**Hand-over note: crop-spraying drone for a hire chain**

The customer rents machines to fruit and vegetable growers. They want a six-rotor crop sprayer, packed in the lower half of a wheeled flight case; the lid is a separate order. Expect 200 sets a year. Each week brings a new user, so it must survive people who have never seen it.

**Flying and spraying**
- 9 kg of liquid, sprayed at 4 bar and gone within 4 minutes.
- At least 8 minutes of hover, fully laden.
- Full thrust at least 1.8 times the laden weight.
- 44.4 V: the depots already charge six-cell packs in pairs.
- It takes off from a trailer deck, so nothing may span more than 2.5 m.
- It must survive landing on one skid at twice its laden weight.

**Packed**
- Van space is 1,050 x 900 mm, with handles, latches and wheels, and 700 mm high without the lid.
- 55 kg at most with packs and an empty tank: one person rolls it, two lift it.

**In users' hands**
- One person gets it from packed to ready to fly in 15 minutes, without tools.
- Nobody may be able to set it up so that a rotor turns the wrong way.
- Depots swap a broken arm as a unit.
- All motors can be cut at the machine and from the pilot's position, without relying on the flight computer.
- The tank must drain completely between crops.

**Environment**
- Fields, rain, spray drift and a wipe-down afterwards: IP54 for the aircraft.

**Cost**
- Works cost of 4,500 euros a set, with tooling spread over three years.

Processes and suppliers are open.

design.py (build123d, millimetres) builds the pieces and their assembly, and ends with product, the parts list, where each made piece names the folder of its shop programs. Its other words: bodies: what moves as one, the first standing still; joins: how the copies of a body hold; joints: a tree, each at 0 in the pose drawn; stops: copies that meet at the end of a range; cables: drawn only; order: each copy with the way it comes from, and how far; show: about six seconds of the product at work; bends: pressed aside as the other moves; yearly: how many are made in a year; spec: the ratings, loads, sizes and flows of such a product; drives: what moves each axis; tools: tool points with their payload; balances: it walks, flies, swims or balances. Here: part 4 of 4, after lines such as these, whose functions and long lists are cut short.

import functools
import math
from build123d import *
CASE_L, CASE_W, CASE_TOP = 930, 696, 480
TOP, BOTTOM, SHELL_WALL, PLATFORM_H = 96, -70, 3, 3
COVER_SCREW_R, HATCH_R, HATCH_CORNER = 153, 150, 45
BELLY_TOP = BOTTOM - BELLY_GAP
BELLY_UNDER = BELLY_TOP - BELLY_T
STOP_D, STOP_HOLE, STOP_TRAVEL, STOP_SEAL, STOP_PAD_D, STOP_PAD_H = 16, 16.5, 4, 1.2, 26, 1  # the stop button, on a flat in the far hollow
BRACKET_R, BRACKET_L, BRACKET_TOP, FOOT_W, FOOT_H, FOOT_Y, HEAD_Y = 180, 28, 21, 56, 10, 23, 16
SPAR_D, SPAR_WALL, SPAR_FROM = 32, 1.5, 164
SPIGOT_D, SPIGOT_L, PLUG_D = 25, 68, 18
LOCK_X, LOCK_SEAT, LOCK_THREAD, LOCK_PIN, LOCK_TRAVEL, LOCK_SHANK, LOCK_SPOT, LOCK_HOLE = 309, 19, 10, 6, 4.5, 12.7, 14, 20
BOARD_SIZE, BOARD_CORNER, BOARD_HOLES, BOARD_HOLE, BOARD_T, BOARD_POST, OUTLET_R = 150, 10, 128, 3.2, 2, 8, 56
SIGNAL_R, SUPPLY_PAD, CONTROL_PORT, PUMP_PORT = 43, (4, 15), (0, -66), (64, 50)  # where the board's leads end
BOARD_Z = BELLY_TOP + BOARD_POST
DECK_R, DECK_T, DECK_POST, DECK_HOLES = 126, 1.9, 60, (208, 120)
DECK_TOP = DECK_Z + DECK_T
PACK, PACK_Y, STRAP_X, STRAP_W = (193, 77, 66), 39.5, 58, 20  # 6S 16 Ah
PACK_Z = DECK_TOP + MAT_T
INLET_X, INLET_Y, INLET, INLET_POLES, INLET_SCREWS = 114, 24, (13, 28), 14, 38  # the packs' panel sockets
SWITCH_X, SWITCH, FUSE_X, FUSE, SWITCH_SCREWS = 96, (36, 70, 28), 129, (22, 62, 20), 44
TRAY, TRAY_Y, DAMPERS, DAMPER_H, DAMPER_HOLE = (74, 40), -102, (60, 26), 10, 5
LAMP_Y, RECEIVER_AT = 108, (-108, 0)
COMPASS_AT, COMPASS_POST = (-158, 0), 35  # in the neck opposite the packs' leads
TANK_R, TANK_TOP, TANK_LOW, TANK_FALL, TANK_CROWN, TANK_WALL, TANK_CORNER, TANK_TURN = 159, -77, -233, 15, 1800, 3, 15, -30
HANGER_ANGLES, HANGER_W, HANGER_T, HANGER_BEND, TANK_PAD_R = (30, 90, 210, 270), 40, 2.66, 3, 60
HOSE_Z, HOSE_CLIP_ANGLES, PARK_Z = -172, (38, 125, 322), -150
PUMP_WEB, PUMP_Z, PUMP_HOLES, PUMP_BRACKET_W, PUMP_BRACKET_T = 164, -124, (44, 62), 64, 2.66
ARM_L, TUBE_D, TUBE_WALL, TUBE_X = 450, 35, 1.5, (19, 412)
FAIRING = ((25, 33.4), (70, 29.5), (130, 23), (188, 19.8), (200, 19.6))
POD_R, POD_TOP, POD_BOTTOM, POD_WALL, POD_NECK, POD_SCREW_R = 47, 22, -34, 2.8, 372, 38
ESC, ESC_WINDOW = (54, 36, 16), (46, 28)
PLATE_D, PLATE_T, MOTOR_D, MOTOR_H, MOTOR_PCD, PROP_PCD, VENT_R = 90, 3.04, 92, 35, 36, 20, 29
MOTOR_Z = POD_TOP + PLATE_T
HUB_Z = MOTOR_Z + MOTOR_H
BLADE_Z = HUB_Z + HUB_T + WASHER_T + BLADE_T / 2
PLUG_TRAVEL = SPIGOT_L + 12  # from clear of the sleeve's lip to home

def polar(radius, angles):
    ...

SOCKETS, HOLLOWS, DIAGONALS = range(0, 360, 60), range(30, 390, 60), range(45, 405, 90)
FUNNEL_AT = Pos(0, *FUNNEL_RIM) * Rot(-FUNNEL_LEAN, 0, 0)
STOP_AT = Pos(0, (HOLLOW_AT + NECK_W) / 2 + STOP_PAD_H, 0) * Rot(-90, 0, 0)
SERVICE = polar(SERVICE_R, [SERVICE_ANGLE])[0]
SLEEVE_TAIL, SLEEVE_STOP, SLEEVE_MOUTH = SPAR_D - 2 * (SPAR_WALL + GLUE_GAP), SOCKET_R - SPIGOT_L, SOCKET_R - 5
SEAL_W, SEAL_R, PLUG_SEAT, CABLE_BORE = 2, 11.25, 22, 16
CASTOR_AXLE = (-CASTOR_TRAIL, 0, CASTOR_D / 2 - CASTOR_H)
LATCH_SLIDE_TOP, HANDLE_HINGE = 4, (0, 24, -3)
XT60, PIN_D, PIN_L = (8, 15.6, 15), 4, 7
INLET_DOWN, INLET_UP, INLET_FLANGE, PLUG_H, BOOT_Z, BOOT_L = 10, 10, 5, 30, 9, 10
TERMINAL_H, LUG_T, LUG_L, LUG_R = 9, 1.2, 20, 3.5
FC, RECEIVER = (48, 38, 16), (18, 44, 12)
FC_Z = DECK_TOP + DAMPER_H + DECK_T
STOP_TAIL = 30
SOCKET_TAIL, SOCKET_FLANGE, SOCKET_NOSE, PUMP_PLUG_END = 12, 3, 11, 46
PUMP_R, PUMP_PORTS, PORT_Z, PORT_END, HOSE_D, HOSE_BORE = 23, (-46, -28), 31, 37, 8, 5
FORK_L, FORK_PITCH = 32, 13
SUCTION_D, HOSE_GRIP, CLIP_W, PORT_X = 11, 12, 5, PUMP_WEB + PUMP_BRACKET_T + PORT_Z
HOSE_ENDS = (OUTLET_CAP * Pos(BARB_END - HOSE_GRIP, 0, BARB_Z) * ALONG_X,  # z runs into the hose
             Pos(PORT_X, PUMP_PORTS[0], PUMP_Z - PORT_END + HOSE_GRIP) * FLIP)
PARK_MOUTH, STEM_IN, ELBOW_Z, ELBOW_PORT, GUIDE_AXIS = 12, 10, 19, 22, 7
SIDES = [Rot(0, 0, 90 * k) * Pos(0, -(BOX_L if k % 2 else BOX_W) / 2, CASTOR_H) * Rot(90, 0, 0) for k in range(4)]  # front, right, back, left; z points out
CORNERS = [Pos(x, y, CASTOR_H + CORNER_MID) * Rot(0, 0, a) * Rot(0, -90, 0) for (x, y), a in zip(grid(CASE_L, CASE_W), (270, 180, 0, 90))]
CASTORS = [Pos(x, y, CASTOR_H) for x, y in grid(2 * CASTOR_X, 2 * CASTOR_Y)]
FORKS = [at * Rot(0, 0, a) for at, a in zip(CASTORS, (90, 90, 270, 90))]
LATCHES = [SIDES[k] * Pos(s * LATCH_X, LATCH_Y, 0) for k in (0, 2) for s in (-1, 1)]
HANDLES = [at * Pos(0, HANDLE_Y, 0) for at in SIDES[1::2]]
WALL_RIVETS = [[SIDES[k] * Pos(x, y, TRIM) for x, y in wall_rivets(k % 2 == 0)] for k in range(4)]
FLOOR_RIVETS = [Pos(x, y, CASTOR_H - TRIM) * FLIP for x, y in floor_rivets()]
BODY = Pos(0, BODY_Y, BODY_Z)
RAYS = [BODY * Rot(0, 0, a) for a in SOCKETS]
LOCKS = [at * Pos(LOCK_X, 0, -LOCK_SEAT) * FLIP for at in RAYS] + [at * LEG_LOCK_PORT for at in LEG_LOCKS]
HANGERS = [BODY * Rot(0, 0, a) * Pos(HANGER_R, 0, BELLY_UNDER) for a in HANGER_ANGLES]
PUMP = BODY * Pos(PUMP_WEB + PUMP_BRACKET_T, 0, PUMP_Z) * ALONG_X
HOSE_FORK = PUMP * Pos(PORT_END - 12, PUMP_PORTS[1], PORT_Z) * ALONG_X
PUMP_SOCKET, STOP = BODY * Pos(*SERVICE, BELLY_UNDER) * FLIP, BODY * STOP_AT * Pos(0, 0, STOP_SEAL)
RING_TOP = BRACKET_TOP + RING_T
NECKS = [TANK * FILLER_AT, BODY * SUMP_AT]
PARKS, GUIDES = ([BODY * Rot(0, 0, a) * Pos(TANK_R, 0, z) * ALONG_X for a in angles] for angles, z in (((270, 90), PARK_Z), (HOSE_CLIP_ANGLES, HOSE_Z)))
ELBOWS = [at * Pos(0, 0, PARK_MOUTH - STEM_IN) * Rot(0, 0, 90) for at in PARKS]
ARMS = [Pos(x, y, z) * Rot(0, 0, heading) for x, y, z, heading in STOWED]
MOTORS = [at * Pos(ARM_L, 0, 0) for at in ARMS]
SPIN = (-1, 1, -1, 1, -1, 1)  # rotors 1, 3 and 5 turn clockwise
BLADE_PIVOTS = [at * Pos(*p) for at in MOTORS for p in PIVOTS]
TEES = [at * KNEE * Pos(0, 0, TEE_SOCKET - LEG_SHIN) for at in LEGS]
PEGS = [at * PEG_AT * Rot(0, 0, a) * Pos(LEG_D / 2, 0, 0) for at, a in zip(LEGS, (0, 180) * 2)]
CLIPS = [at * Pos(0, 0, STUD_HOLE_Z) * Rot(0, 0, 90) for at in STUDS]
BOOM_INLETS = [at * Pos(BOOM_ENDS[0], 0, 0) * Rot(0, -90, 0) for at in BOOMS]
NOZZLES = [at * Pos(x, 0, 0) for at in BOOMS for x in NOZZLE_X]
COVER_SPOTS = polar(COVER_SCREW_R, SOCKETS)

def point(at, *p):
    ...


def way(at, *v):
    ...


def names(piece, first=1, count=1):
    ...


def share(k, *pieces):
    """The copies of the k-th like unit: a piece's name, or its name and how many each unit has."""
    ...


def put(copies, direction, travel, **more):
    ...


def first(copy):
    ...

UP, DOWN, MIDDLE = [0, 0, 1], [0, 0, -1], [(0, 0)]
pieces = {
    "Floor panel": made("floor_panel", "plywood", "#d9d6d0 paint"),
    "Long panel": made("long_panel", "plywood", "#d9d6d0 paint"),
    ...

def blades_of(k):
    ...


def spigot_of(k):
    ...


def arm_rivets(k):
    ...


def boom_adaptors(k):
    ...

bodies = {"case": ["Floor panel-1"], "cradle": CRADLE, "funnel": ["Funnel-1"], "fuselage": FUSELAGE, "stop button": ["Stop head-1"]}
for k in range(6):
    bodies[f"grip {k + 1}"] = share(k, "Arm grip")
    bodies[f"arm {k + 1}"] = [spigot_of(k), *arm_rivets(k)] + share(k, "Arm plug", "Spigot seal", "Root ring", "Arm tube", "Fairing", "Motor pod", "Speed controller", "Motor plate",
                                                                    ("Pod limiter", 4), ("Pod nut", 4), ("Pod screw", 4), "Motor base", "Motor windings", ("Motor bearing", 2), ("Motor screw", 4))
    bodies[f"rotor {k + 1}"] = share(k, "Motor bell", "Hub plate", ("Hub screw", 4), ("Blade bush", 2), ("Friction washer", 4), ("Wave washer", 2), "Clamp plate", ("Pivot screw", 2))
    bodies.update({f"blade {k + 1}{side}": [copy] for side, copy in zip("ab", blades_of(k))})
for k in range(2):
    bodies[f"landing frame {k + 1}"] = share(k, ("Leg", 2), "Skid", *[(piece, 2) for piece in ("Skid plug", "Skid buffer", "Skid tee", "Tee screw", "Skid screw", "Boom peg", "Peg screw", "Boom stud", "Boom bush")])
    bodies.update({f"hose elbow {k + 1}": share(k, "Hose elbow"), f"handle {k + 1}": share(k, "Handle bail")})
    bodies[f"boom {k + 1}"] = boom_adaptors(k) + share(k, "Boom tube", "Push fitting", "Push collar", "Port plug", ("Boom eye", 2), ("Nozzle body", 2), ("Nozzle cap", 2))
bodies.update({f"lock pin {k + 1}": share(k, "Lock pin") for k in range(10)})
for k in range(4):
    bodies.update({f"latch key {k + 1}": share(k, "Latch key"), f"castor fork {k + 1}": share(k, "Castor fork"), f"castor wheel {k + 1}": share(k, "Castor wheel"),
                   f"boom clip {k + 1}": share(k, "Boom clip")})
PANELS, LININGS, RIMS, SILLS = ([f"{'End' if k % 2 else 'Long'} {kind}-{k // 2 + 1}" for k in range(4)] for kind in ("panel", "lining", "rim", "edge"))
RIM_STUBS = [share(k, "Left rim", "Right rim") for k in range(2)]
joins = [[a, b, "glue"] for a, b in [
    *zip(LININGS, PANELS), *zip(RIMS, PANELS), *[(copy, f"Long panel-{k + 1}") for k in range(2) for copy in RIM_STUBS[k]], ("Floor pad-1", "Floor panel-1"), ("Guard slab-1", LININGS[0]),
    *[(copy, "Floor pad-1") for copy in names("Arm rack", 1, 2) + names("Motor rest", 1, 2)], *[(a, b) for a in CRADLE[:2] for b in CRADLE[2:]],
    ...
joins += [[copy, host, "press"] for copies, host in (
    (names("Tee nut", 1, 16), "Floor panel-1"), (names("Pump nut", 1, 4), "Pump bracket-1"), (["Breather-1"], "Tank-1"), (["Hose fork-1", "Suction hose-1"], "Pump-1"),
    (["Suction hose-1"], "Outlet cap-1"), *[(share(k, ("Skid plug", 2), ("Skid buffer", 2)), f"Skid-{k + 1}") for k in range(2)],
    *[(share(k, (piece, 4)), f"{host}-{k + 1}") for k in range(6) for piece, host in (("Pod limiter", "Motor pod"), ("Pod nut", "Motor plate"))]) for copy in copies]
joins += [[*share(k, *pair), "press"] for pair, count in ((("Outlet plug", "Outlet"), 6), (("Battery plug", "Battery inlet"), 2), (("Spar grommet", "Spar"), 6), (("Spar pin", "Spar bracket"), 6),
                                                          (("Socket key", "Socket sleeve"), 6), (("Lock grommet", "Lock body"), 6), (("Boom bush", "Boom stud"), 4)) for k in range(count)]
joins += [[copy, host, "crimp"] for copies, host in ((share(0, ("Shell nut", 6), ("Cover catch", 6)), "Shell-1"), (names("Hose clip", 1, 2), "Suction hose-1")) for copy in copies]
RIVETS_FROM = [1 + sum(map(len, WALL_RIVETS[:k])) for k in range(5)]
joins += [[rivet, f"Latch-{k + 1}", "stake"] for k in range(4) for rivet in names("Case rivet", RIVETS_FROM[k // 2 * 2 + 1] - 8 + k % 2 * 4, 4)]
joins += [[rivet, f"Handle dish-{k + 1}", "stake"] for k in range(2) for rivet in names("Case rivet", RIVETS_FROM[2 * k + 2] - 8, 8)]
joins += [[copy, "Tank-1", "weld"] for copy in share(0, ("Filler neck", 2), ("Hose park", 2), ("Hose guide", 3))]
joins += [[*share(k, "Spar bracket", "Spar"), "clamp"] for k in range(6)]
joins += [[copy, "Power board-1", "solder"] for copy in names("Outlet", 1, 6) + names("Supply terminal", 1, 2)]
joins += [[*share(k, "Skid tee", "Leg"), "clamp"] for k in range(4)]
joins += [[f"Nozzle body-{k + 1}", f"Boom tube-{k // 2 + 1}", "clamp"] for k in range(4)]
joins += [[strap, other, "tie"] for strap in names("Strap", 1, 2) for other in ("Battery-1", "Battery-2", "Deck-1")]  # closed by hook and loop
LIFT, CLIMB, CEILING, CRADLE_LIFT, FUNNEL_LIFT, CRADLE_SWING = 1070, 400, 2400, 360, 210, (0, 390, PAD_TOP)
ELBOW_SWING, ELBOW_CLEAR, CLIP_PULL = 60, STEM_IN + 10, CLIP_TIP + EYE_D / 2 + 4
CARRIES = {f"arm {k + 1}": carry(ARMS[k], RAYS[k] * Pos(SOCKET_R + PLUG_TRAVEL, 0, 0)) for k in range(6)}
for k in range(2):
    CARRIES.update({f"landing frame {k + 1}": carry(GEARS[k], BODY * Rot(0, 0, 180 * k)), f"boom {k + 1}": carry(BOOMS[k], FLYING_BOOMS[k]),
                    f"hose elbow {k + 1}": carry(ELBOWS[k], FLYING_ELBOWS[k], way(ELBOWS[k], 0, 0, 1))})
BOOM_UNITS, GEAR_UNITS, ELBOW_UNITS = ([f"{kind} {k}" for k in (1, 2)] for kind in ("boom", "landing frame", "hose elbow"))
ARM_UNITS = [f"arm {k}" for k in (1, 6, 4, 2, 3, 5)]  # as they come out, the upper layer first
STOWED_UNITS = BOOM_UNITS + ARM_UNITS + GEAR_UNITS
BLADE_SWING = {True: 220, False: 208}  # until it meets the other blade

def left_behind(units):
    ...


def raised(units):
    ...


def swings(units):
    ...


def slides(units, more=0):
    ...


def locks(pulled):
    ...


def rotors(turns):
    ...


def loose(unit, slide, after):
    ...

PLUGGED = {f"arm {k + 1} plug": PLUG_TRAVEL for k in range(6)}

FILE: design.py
FLYING = {"flight": CEILING, **swings(STOWED_UNITS), **slides(STOWED_UNITS), **PLUGGED}
UNLOCKED = {**FLYING, **locks(True)}
joints = [{"name": "flight", "type": "slide", "on": "case", "moves": "fuselage", "at": point(BODY), "axis": UP, "range": [0, CEILING], "loose": True, "after": {"cradle out.turn": 180}},
          {"name": "funnel out", "type": "slide", "on": "cradle", "moves": "funnel", "at": point(FUNNEL_AT), "axis": way(FUNNEL_AT, 0, 0, 1), "range": [0, FUNNEL_LIFT], "loose": True},
          {"name": "cradle out", "type": "turn-slide", "on": "case", "moves": "cradle", "at": list(CRADLE_SWING), "axis": UP, "loose": True,
           "range": {"slide": [0, CRADLE_LIFT], "turn": [0, 180]}, "after": {"flight": CEILING, "cradle out.slide": CRADLE_LIFT}},
          {"name": "stop button", "type": "slide", "on": "fuselage", "moves": "stop button", "at": point(STOP), "axis": way(STOP, 0, 0, -1), "range": [0, STOP_TRAVEL],
           "holds_by": ["Stop body-1", "Stop head-1"]}]
joints += [loose(u, [-LIFT, 0], {"flight": CEILING, **left_behind(STOWED_UNITS), **raised([u])}) for u in BOOM_UNITS]
joints += [loose(u, [-LIFT, CARRIES[u]["slide"]], {**UNLOCKED, **dict.fromkeys(PLUGGED, 0), **left_behind([u])}) for u in ARM_UNITS + GEAR_UNITS]
joints += [loose(u, [0, CARRIES[u]["slide"] + ELBOW_CLEAR], {**FLYING, **slides([u], ELBOW_CLEAR)}) for u in ELBOW_UNITS]
for k in range(6):
    n = k + 1
    joints.append({"name": f"arm {n} plug", "type": "slide", "on": f"grip {n}", "moves": f"arm {n}", "at": point(ARMS[k], FAIRING[-1][0], 0, 0), "axis": way(ARMS[k], -1, 0, 0),
                   "range": [0, PLUG_TRAVEL], "holds_by": share(k, "Arm grip", "Arm tube"), "after": UNLOCKED})
    joints.append({"name": f"rotor {n}", "type": "hinge", "on": f"arm {n}", "moves": f"rotor {n}", "at": point(MOTORS[k], 0, 0, HUB_Z), "axis": UP, "after": FLYING})
    for j, side in enumerate("ab"):
        joints.append({"name": f"blade {n}{side}", "type": "hinge", "on": f"rotor {n}", "moves": f"blade {n}{side}", "at": point(BLADE_PIVOTS[2 * k + j], 0, 0, BLADE_Z), "axis": [0, 0, 2 * j - 1],
                       "range": [0, BLADE_SWING[2 * j - 1 == SPIN[k]]], "holds_by": [f"Friction washer-{4 * k + 2 * j + 1}", blades_of(k)[j]], "after": FLYING})
joints += [{"name": f"lock pin {k + 1}", "type": "slide", "on": "fuselage", "moves": f"lock pin {k + 1}", "at": point(at), "axis": way(at, 0, 0, 1), "range": [0, LOCK_TRAVEL],
            "holds_by": share(k, "Lock body", "Lock pin"), "after": FLYING} for k, at in enumerate(LOCKS)]
joints += [{"name": f"boom clip {k + 1}", "type": "slide", "on": f"landing frame {k // 2 + 1}", "moves": f"boom clip {k + 1}", "at": point(at), "axis": way(at, -1, 0, 0),
            "range": [0, CLIP_PULL], "loose": True, "after": FLYING} for k, at in enumerate(CLIPS)]
joints += [{"name": f"handle {k + 1}", "type": "hinge", "on": "case", "moves": f"handle {k + 1}", "at": point(at, *HANDLE_HINGE), "axis": way(at, -1, 0, 0), "range": [0, 90], "holds_by": "hand"}
           for k, at in enumerate(HANDLES)]
# A latch key also draws its hook down, and a castor's pedal sets its brake
for k in range(4):
    joints += [{"name": f"latch key {k + 1}", "type": "hinge", "on": "case", "moves": f"latch key {k + 1}", "at": point(LATCHES[k], 0, 0, 1), "axis": way(LATCHES[k], 0, 0, 1), "range": [0, 180]},
               {"name": f"castor swivel {k + 1}", "type": "hinge", "on": "case", "moves": f"castor fork {k + 1}", "at": point(CASTORS[k], 0, 0, -10), "axis": UP},
               {"name": f"castor wheel {k + 1}", "type": "hinge", "on": f"castor fork {k + 1}", "moves": f"castor wheel {k + 1}", "at": point(FORKS[k], *CASTOR_AXLE), "axis": way(FORKS[k], 0, 1, 0)}]
stops = [{"joint": f"arm {k + 1} plug", "at": PLUG_TRAVEL, "between": [spigot_of(k), f"Socket sleeve-{k + 1}"]} for k in range(6)]
stops += [{"joint": f"{u} out.slide", "at": CARRIES[u]["slide"], "between": [f"Leg-{2 * k + 1}", f"Spar bracket-{3 * k + 2}"]} for k, u in enumerate(GEAR_UNITS)]

show = [{"move": {"flight": LIFT, **left_behind(STOWED_UNITS), "funnel out": FUNNEL_LIFT}, "seconds": 0.4},
        {"move": raised(BOOM_UNITS), "seconds": 0.25},
        {"move": {"funnel out": 0, **swings(BOOM_UNITS)}, "seconds": 0.3},
        {"move": {"cradle out.slide": CRADLE_LIFT, **slides(BOOM_UNITS)}, "seconds": 0.25},
        {"move": {"cradle out.turn": 180}, "seconds": 0.3},
        {"move": {"cradle out.slide": 0, **raised(ARM_UNITS)}, "seconds": 0.4},
        {"move": swings(ARM_UNITS), "seconds": 0.5},
        {"move": {**slides(ARM_UNITS), **raised(GEAR_UNITS)}, "seconds": 0.4},
        {"move": {**locks(True), **slides(ELBOW_UNITS, ELBOW_CLEAR)}, "seconds": 0.15},
        {"move": {**PLUGGED, **swings(GEAR_UNITS + ELBOW_UNITS)}, "seconds": 0.5},
        {"move": {**slides(GEAR_UNITS), **{f"blade {k + 1}{side}": 90 for k in range(6) for side in "ab"}}, "seconds": 0.4},
        {"move": {**locks(False), **slides(ELBOW_UNITS)}, "seconds": 0.25},
        {"move": {**rotors(5), "flight": LIFT + CLIMB}, "seconds": 3, "steady": True}]


# ---- Order of assembly
def out(at):
    return way(at, 0, 0, 1)


def arm_steps(k):
    n, at = k + 1, ARMS[k]
    tip, root = way(at, 1, 0, 0), way(at, -1, 0, 0)
    washers = share(k, ("Friction washer", 4))
    motor = [first(f"Motor plate-{n}"), put(share(k, ("Pod nut", 4)), UP, 10), put(share(k, "Motor base", "Motor windings", ("Motor bearing", 2), "Motor bell"), UP, 30), put(share(k, ("Motor screw", 4)), DOWN, 20)]
    return [first(spigot_of(k)), put(f"Arm plug-{n}", root, 30), put(f"Root ring-{n}", root, 90), put(f"Spigot seal-{n}", root, 70), put(f"Arm tube-{n}", tip, 50),
            put(arm_rivets(k)[0], DOWN, 20), put(f"Fairing-{n}", tip, 430), put(f"Arm grip-{n}", tip, 230), put(f"Motor pod-{n}", tip, 60), put(arm_rivets(k)[1], DOWN, 20),
            put(share(k, ("Pod limiter", 4)), DOWN, 70), put(f"Speed controller-{n}", UP, 70), {"group": f"motor {n}", "steps": motor}, put(f"@motor {n}", UP, 30), put(share(k, ("Pod screw", 4)), DOWN, 70),
            put(f"Hub plate-{n}", UP, 20), put(share(k, ("Hub screw", 4)), UP, 20), put(share(k, ("Blade bush", 2)), UP, 20), put(washers[::2], UP, 20),
            *[put(copy, UP, 30) for copy in blades_of(k)[::-SPIN[k]]], put(washers[1::2], UP, 20), put(share(k, ("Wave washer", 2)), UP, 20),
            put(f"Clamp plate-{n}", UP, 20), put(share(k, ("Pivot screw", 2)), UP, 25)]


def gear_steps(k):
    steps = [first(f"Skid-{k + 1}")]
    for j in (2 * k, 2 * k + 1):
        end, side = way(PEGS[j], 1, 0, 0), way(TEES[j], 0, 1, 0)
        steps += [put(f"Skid tee-{j + 1}", end, 200), put(f"Leg-{j + 1}", out(TEES[j]), 40), put(f"Tee screw-{j + 1}", side, 30), put(f"Skid screw-{j + 1}", side, 30),
                  put(f"Skid buffer-{j + 1}", end, 140), put(f"Skid plug-{j + 1}", end, 20), put(f"Boom peg-{j + 1}", end, 30), put(f"Peg screw-{j + 1}", way(PEGS[j], -1, 0, 0), 40),
                  put(f"Boom stud-{j + 1}", way(PEGS[j], 0, 0, -1), 35), put(f"Boom bush-{j + 1}", out(PEGS[j]), 20), put(f"Boom clip-{j + 1}", way(CLIPS[j], -1, 0, 0), CLIP_PULL)]
    return steps


def boom_steps(k):
    left, right, (nozzles, caps, eyes) = [-1, 0, 0], [1, 0, 0], (share(k, (piece, 2)) for piece in ("Nozzle body", "Nozzle cap", "Boom eye"))
    return [first(f"Boom tube-{k + 1}"), put(eyes[1], right, 340), put([nozzles[1], caps[1]], right, 50), put([nozzles[0], caps[0]], left, 170), put(eyes[0], left, 40),
            put(boom_adaptors(k)[0], left, 25), put(boom_adaptors(k)[1], right, 25), put(share(k, "Push fitting", "Push collar"), left, 20), put(f"Port plug-{k + 1}", right, 20)]

case_steps = [first("Floor panel-1"), put(names("Tee nut", 1, 16), UP, 20), *[put(PANELS[k], UP, 30) for k in (0, 2, 1, 3)], *[put(SILLS[k], out(SIDES[k]), 50) for k in range(4)],
              *[put(f"Corner edge-{k + 1}", way(at, 0, -1, -1), 40) for k, at in enumerate(CORNERS)], *[put(copy, UP, 30) for copy in RIMS + sum(RIM_STUBS, [])],
              *[put(share(k, "Latch", "Latch key"), out(at), 30) for k, at in enumerate(LATCHES)], *[put(share(k, "Handle dish", "Handle bail"), out(at), 30) for k, at in enumerate(HANDLES)],
              *[put(names("Case rivet", RIVETS_FROM[k], len(WALL_RIVETS[k])), out(SIDES[k]), 25) for k in range(4)], put(names("Case rivet", RIVETS_FROM[4], len(FLOOR_RIVETS)), DOWN, 25),
              *[put(share(k, "Castor plate", "Castor fork", "Castor wheel"), DOWN, 30) for k in range(4)], put(names("Castor screw", 1, 16), DOWN, 110),
              *[put(LININGS[k], way(SIDES[k], 0, 0, -1), 20) for k in (0, 2, 1, 3)], put("Floor pad-1", UP, 400), put("Arm rack-1", UP, 350), put("Arm rack-2", UP, 350),
              put(names("Motor rest", 1, 2), UP, 350), put("Guard slab-1", UP, 350)]
ring_steps = [first("Frame ring-1"), put(names("Battery inlet", 1, 2), DOWN, 20), put(names("Inlet screw", 1, 4), UP, 20), put("Compass post-1", UP, 20), put("Compass screw-1", DOWN, 20)]
# The whole supply, from the packs' sockets to the board, is wired on the open frame.
frame_steps = [first("Belly plate-1"), put("Belly gasket-1", UP, 20), put("Membrane vent-1", UP, 20), put("Pump socket-1", DOWN, 25), put("Socket nut-1", UP, 25),
               put(names("Spar bracket", 1, 6), UP, 20), {"group": "pump bracket", "steps": [first("Pump bracket-1"), put(names("Pump nut", 1, 4), [-1, 0, 0], 10)]},
               put("@pump bracket", DOWN, 20), put(names("Foot screw", 1, 2), DOWN, 20), put(names("Leg lock", 1, 4), DOWN, 20), put(names("Leg lock screw", 1, 4), DOWN, 35),
               put(names("Spar pin", 1, 6), UP, 20), put(names("Board post", 1, 4) + names("Deck post", 1, 4) + ["Main switch-1", "Main fuse-1"], UP, 20),
               put(share(0, ("Board screw", 4), ("Deck screw", 4), ("Switch screw", 4)), DOWN, 20), put(names("Tank pad", 1, 4), DOWN, 20),
               {"group": "board", "steps": [first("Power board-1"), put(names("Supply terminal", 1, 2), UP, 20), *[put(share(k, "Outlet", "Outlet plug"), UP, 20) for k in range(6)]]}, put("@board", UP, 110),
               put(names("Board screw", 5, 4), UP, 20), {"group": "ring", "steps": ring_steps}, put("@ring", UP, 20), put(names("Ring screw", 1, 12), UP, 20),
               put(names("Supply lug", 1, 2), UP, 20), put(names("Lug screw", 1, 2), UP, 20), put("GNSS compass-1", UP, 20)]
# The straps are threaded on the bench and stay in the deck; to change the packs they are opened on top.
deck_steps = [first("Deck-1"), put("Deck post-5", UP, 20), put("Deck screw-9", DOWN, 20), put("Status lamp-1", UP, 20), put(names("Damper", 1, 4), UP, 20), put("Avionics tray-1", UP, 20),
              put("Flight controller-1", UP, 20), put("Radio receiver-1", UP, 20), put(names("Battery mat", 1, 2), UP, 20), put(names("Battery", 1, 2), UP, 20),
              {"put": names("Strap", 1, 2), "in_place": "threaded"}]
tank_steps = [first("Tank-1"), *[put(f"{piece}-{k + 1}", out(at), 20) for piece, places in (("Filler neck", NECKS), ("Hose park", PARKS), ("Hose guide", GUIDES)) for k, at in enumerate(places)],
              put("Breather-1", UP, 20), put("Tank cap-1", out(NECKS[0]), 30), put("Outlet cap-1", DOWN, 30),
              {"group": "hose", "steps": [first("Suction hose-1"), *[put(f"Hose clip-{k + 1}", way(end, 0, 0, -1), 12) for k, end in enumerate(HOSE_ENDS)]]}, put("@hose", [1, 0, 0], 25)]
HUNG = [f"Belly screw-{k + 1}" for k, a in enumerate(HOLLOWS) if a in HANGER_ANGLES]
fuselage_steps = [first("Shell-1"), put(names("Cover catch", 1, 6), UP, 20), put(names("Shell nut", 1, 6), DOWN, 20), put(names("Lock grommet", 1, 6), DOWN, 20),
                  put(["Stop body-1", "Stop head-1", "Stop seal-1"], out(STOP), 40), {"put": ["Stop nut-1"], "path": [way(STOP, 0, 0, -HATCH_R), [0, 0, TOP + 30]]},
                  {"group": "frame", "steps": frame_steps}, put("@frame", DOWN, 160), put([copy for copy in names("Belly screw", 1, 6) if copy not in HUNG], DOWN, 25)]
for k, at in enumerate(RAYS):
    outward, inward = way(at, 1, 0, 0), way(at, -1, 0, 0)
    fuselage_steps += [{"group": f"socket {k + 1}", "steps": [first(f"Socket sleeve-{k + 1}"), put(f"Socket key-{k + 1}", way(at, 0, SPIN[k], 0), 15), put(f"Arm socket-{k + 1}", inward, 40),
                                                              put(f"Spar-{k + 1}", inward, 70), put(f"Socket screw-{k + 1}", DOWN, 15)]},
                       put(f"@socket {k + 1}", outward, 180), put(f"Spar grommet-{k + 1}", inward, 12), put(f"End seal-{k + 1}", outward, 20)]
fuselage_steps += [put(share(0, ("Pinch screw", 2), ("Long pinch screw", 4)), DOWN, 110), *[put(share(k, "Lock body", "Lock pin"), out(at), 40) for k, at in enumerate(LOCKS)],
                   put("Pump-1", out(PUMP), 60), put(names("Pump screw", 1, 4), out(PUMP), 20), put("Hose fork-1", DOWN, 25), put("Pump plug-1", DOWN, 20),
                   {"group": "tank", "steps": tank_steps}, put("@tank", DOWN, 160), *[put(f"Tank hanger-{k + 1}", way(at, 1, 0, 0), 30) for k, at in enumerate(HANGERS)], put(HUNG, DOWN, 25),
                   *[put(f"Hose elbow-{k + 1}", out(at), 20) for k, at in enumerate(ELBOWS)],
                   {"group": "deck", "steps": deck_steps}, put("@deck", UP, 140), put(names("Deck screw", 5, 4), UP, 20), put(names("Battery plug", 1, 2), UP, 30),
                   {"group": "cover", "steps": [first("Cover-1"), put("Lamp lens-1", DOWN, 20), put("Cover gasket-1", DOWN, 20), put(names("Cover spacer", 1, 6), DOWN, 20)]}, put("@cover", UP, 30),
                   *[put(f"Cover stud-{k + 1}", UP, 25, turn={"at": point(BODY, x, y, TOP), "axis": UP, "angle": 90}) for k, (x, y) in enumerate(COVER_SPOTS)]]
order = case_steps
for group, steps in [*[(f"landing frame {k + 1}", gear_steps(k)) for k in range(2)], *[(u, arm_steps(int(u[-1]) - 1)) for u in ARM_UNITS[::-1]],
                     ("cradle", [first("Left wall-1"), put("Front wall-1", UP, 200), put("Right wall-1", DOWN, 200), put("Back wall-1", UP, 200)]),
                     *[(f"boom {k + 1}", boom_steps(k)) for k in range(2)], ("fuselage", fuselage_steps)]:
    order += [{"group": group, "steps": steps}, put(f"@{group}", UP, 420)]
order.append(put("Funnel-1", out(FUNNEL_AT), FUNNEL_LIFT))


# ---- Electrics
# 44.4 V: two 6S packs in series (QS8 plugs, 8 AWG, a 150 A fuse in their link), 74 A in a laden hover and 240 A for some seconds, through the main switch to the power board. From it:
#   six XT60 outlets, each behind its own 60 A fuse, 2 x 12 AWG through spar, arm socket, arm plug and tube to each 60 A speed controller, three 14 AWG phases to its motor (40 A at most);
#   the pump with its own driver, 1.4 A, behind a 3 A fuse and a sealed connector in the belly.
#   Plus and minus run side by side, all at the +x end; the compass stands 270 mm from there, and the switch's current sensor lets the controller take off what field is left.
# 5 V: the board's regulator, 0.5 A, by the control lead to the flight controller, which feeds GNSS compass and lamp (0.32 A in all). No lead crosses the packs or holds the cover.
# 5 V standby: the main switch's isolated output, 0.2 A, live while the packs are plugged in. It feeds the receiver (0.06 A) by the three-core lead that returns the stop loop,
#   so that the relay stays open while the drives are cut. The receiver's lead to the flight controller carries only signal and ground.
# Signals: flight controller, control lead, board, a twisted pair beside each feed, speed controller; the pump's likewise. The board's divider reports the packs' voltage.
# Stop: the main switch conducts only while its 12 V loop is closed, through the stop button and the receiver's kill relay. Either cuts all drives without the flight controller,
#   the relay from the pilot's distance. The packs are changed with the button pressed, and pulling it is the last thing before take-off.
# The motors have no encoders: each controller senses its rotor from the idle phase.
X, Y = (1, 0, 0), (0, 1, 0)
BOARD_TOP, HEADER_H = BOARD_Z + BOARD_T, 7
FEED_Z, FC_PORT_Z, PACK_TOP = BOARD_TOP + XT60[2] + BOOT_Z, FC_Z + FC[2] / 2, PACK_Z + PACK[2]
SOCKET_BACK, ESC_TOP, PHASE_PITCH = SLEEVE_STOP - 17, POD_BOTTOM + POD_WALL + ESC[2], 3.2


def lead(d, colour, body, at, *path):
    """A cable through places of one body, each with the way it runs there."""
    return {"d": d, "finish": f"{colour} rubber", "through": [[body, point(at, *p), way(at, *Vector(v).normalized())] for p, v in path]}


def back(v):
    return [-c for c in v]


def round_tank(angles, sense):
    return [((x, y, HOSE_Z), (-y * sense, x * sense, 0)) for x, y in polar(TANK_R + GUIDE_AXIS, angles)]


cables = []
for k, (ray, arm, motor) in enumerate(zip(RAYS, ARMS, MOTORS)):
    cables += [lead(7, "black", "fuselage", ray, ((OUTLET_R + BOOT_L, 0, FEED_Z), X), ((92, 0, FEED_Z), X), ((SPAR_FROM, 0, 0), X), ((SOCKET_BACK, 0, 0), X)),
               lead(2, "white", "fuselage", ray, ((SIGNAL_R, 0, BOARD_TOP + HEADER_H), UP), ((SIGNAL_R, 0, -42), UP), ((OUTLET_R + 1, 0, -28), X), ((92, 0, -30), X), ((SPAR_FROM, 0, 5), X), ((SOCKET_BACK, 0, 5), X)),
               lead(7, "black", f"arm {k + 1}", arm, ((PLUG_SEAT - SPIGOT_L, 0, 0), X), ((TUBE_X[1], 0, 0), X), ((ARM_L, 0, ESC_TOP), (1, 0, -1)))]
    cables += [lead(3, colour, f"arm {k + 1}", motor, ((21, y, ESC_TOP), UP), ((VENT_R + 1, y, POD_TOP - 4), UP), ((VENT_R + 1, y, MOTOR_Z + 9), UP))
               for colour, y in (("red", -PHASE_PITCH), ("yellow", 0), ("blue", PHASE_PITCH))]
INLET_UNDER, PLUG_TOP, LUG_Z = BRACKET_TOP - INLET_DOWN, BRACKET_TOP + INLET_UP + PLUG_H, BOARD_TOP + TERMINAL_H + LUG_R
OUTER_POLE, INNER_POLE = INLET_Y + INLET_POLES / 2, INLET_Y - INLET_POLES / 2
for s, outer, inner in ((1, "red", "black"), (-1, "black", "red")):
    cables += [lead(6, colour, "fuselage", BODY, ((INLET_X - 42, s * y, PACK_TOP), UP), ((INLET_X - 21, s * y, PLUG_TOP + 20), X), ((INLET_X, s * y, PLUG_TOP), DOWN))
               for colour, y in ((outer, OUTER_POLE), (inner, INNER_POLE))]
    cables += [lead(6, outer, "fuselage", BODY, ((INLET_X, s * OUTER_POLE, INLET_UNDER), DOWN), ((SWITCH_X + 10, s * (OUTER_POLE - 6), BELLY_TOP + SWITCH[2]), DOWN)),
               lead(6, "blue", "fuselage", BODY, ((INLET_X, s * INNER_POLE, INLET_UNDER), DOWN), ((FUSE_X, s * (INNER_POLE + 4), BELLY_TOP + FUSE[2]), DOWN)),  # the packs' series link
               lead(6, outer, "fuselage", BODY, ((SWITCH_X - SWITCH[0] / 2, s * SUPPLY_PAD[1], LUG_Z), back(X)), ((SUPPLY_PAD[0] + LUG_L, s * SUPPLY_PAD[1], LUG_Z), back(X)))]
FC_PORT_X, STOP_BACK = FC[0] / 2 - 2, STOP_AT.position.Y + STOP_SEAL - STOP_TAIL
RECEIVER_BACK, STANDBY_Y = RECEIVER_AT[0] - RECEIVER[0] / 2, 15
cables += [
    lead(4, "grey", "fuselage", BODY, ((0, TRAY_Y - FC[1] / 2, FC_PORT_Z), back(Y)), ((0, -140, -8), DOWN), ((0, -121, -27), Y), ((0, -92, -27), Y), ((*CONTROL_PORT, BOARD_TOP + HEADER_H), DOWN)),  # control lead
    lead(2.5, "black", "fuselage", BODY, ((-FC_PORT_X, TRAY_Y + 11, FC_PORT_Z), back(X)), ((-84, -90, 0), back(X)), ((RECEIVER_AT[0], -66, 0), Y), ((RECEIVER_AT[0], -RECEIVER[1] / 2, -2), Y)),
    lead(3, "black", "fuselage", BODY, ((-FC_PORT_X, TRAY_Y, FC_PORT_Z), back(X)), ((-82, -94, 10), (-3, 1, 0)), ((-108, -58, 16), (-1, 4, 2)), ((-112, -20, 50), (0, 1, 1)),
         ((COMPASS_AT[0] + 22, 0, RING_TOP + COMPASS_POST + 9), back(X))),  # GNSS compass
    lead(2, "black", "fuselage", BODY, ((-FC_PORT_X, TRAY_Y - 11, FC_PORT_Z), back(X)), ((-90, -100, 8), (-2, 1, 0)), ((-122, -40, 8), Y), ((-122, 40, 8), Y), ((-70, 100, 10), (4, 1, 0)),
         ((-26, LAMP_Y, 38), UP), ((-8, LAMP_Y, DECK_TOP + DECK_POST + 6), X)),  # status lamp
    lead(2.5, "black", "fuselage", BODY, ((SWITCH_X - 8, -SWITCH[1] / 2, -55), back(Y)), ((84, -90, -52), back(Y)), ((76, -120, -15), UP), ((52, -106, FC_PORT_Z), (-3, 1, 0)),
         ((FC_PORT_X, TRAY_Y, FC_PORT_Z), back(X))),  # current sensor
    lead(3, "yellow", "fuselage", BODY, ((SWITCH_X - 8, SWITCH[1] / 2, -55), Y), ((80, 90, -55), (-1, 2, 0)), ((24, 140, -28), (-1, 1, 1)), ((3, STOP_BACK, 0), Y)),  # stop loop
    lead(3, "yellow", "fuselage", BODY, ((-3, STOP_BACK, 0), back(Y)), ((-36, 136, 0), (-1, -1, 0)), ((RECEIVER_AT[0], 70, 0), back(Y)), ((RECEIVER_AT[0], RECEIVER[1] / 2, -2), back(Y))),
    lead(3, "yellow", "fuselage", BODY, ((RECEIVER_BACK, STANDBY_Y, -2), back(X)), ((-DECK_R - 7, STANDBY_Y, -15), DOWN), ((RECEIVER_BACK, STANDBY_Y, -28), X), ((66, STANDBY_Y, -23), X),
         ((SWITCH_X - 10, STANDBY_Y, BELLY_TOP + SWITCH[2]), DOWN)),  # the stop loop's return, and the receiver's standby supply
    lead(4.5, "black", "fuselage", BODY, ((*PUMP_PORT, BOARD_TOP + HEADER_H), UP), ((78, 65, -34), (1, 1, 0)), ((110, 100, -34), (1, 1, 0)), ((*SERVICE, BELLY_UNDER + SOCKET_TAIL), DOWN)),  # pump
    lead(4.5, "black", "fuselage", BODY, ((*SERVICE, BELLY_UNDER - PUMP_PLUG_END), DOWN), ((152, 108, -148), (3, -1, 0)), ((PORT_X - 6, 50, PUMP_Z), back(Y)))]
# The two pressure hoses run from the pump's fork through the tank's guides to their elbows, which are parked for transport and plugged into the booms for flight.
# Past its last guide each parked hose lies in a bow, which is the length that it needs to reach its boom.
FORK_END = PUMP_Z - PORT_END + HOSE_GRIP - FORK_L
HOSE_BOWS = ((((128, -140, -157), (2, -3, 2)), ((126, -190, -142), (-1, -1, 0))), (((-146, 142, -186), (-3, 4, -1)), ((-141, 197, -182), (2, 2, 1))))
for k, (s, waypoints) in enumerate(((-1, [((PORT_X - 18, -50, -214), (-1, -1, 0)), *round_tank(HOSE_CLIP_ANGLES[2:], -1)]),
                                    (1, [((PORT_X - 12, 2, -209), (-0.3, 1, 0)), *round_tank((HOSE_CLIP_ANGLES[0], 65, 95, HOSE_CLIP_ANGLES[1]), 1)]))):
    cables.append(lead(HOSE_D, "#2457c5", "fuselage", BODY, ((PORT_X - s * FORK_PITCH / 2, PUMP_PORTS[1], FORK_END), DOWN), *waypoints, *HOSE_BOWS[k]))
    cables[-1]["through"].append([ELBOW_UNITS[k], point(ELBOWS[k], ELBOW_PORT, 0, ELBOW_Z), way(ELBOWS[k], -1, 0, 0)])

product = {
    "name": "XY615 six-rotor crop sprayer in its flight case",
    "yearly": 200,
    "balances": True,
    "pieces": pieces,
    "bodies": bodies,
    "joins": joins,
    "joints": joints,
    "stops": stops,
    "bends": [share(k, "Boom clip", "Boom stud") for k in range(4)],
    # direct drive: 0.083 N m an ampere, 22 A steadily and 40 A at most; 4,100 rpm under the propeller's load
    "drives": [{"joint": f"rotor {k + 1}", "by": share(k, "Motor base", "Motor bell"), "rated": 1.8, "peak": 3.3, "speed": 24600, "brake": False} for k in range(6)],
    "tools": [{"on": "Tank-1", "at": point(BODY, 0, 0, (TANK_TOP + TANK_LOW) / 2), "payload_kg": 9}],
    "cables": cables,
    "order": order,
    "show": show,
    "spec": {"grams": 45000, "volts": 44.4, "ip": 54, "size": [CASE_L, None, None],
             "loads": [{"in": "Tank-1", "bar": 0.02}, {"in": "Boom tube-1", "bar": 4}, {"in": "Boom tube-2", "bar": 4}],
             # tank to pump; pump to both pressure hoses; and from each boom's fitting, which takes its hose's elbow, to the nozzles
             "flows": [{"of": "water", "bar": 0.02, "in": point(BODY, 0, 0, TANK_LOW + 20), "out": point(PUMP, PORT_END - 6, PUMP_PORTS[0], PORT_Z), "bore": 4},
                       *[{"of": "water", "bar": 4, "in": point(PUMP, PORT_END - 18, PUMP_PORTS[1], PORT_Z), "out": point(HOSE_FORK, s * FORK_PITCH / 2, 0, FORK_L - 6), "bore": 3} for s in (-1, 1)],
                       *[{"of": "water", "bar": 4, "in": point(BOOM_INLETS[k // 2], 0, 0, 10), "out": point(at, 0, 0, -57), "bore": 1.2} for k, at in enumerate(NOZZLES)]]},
}
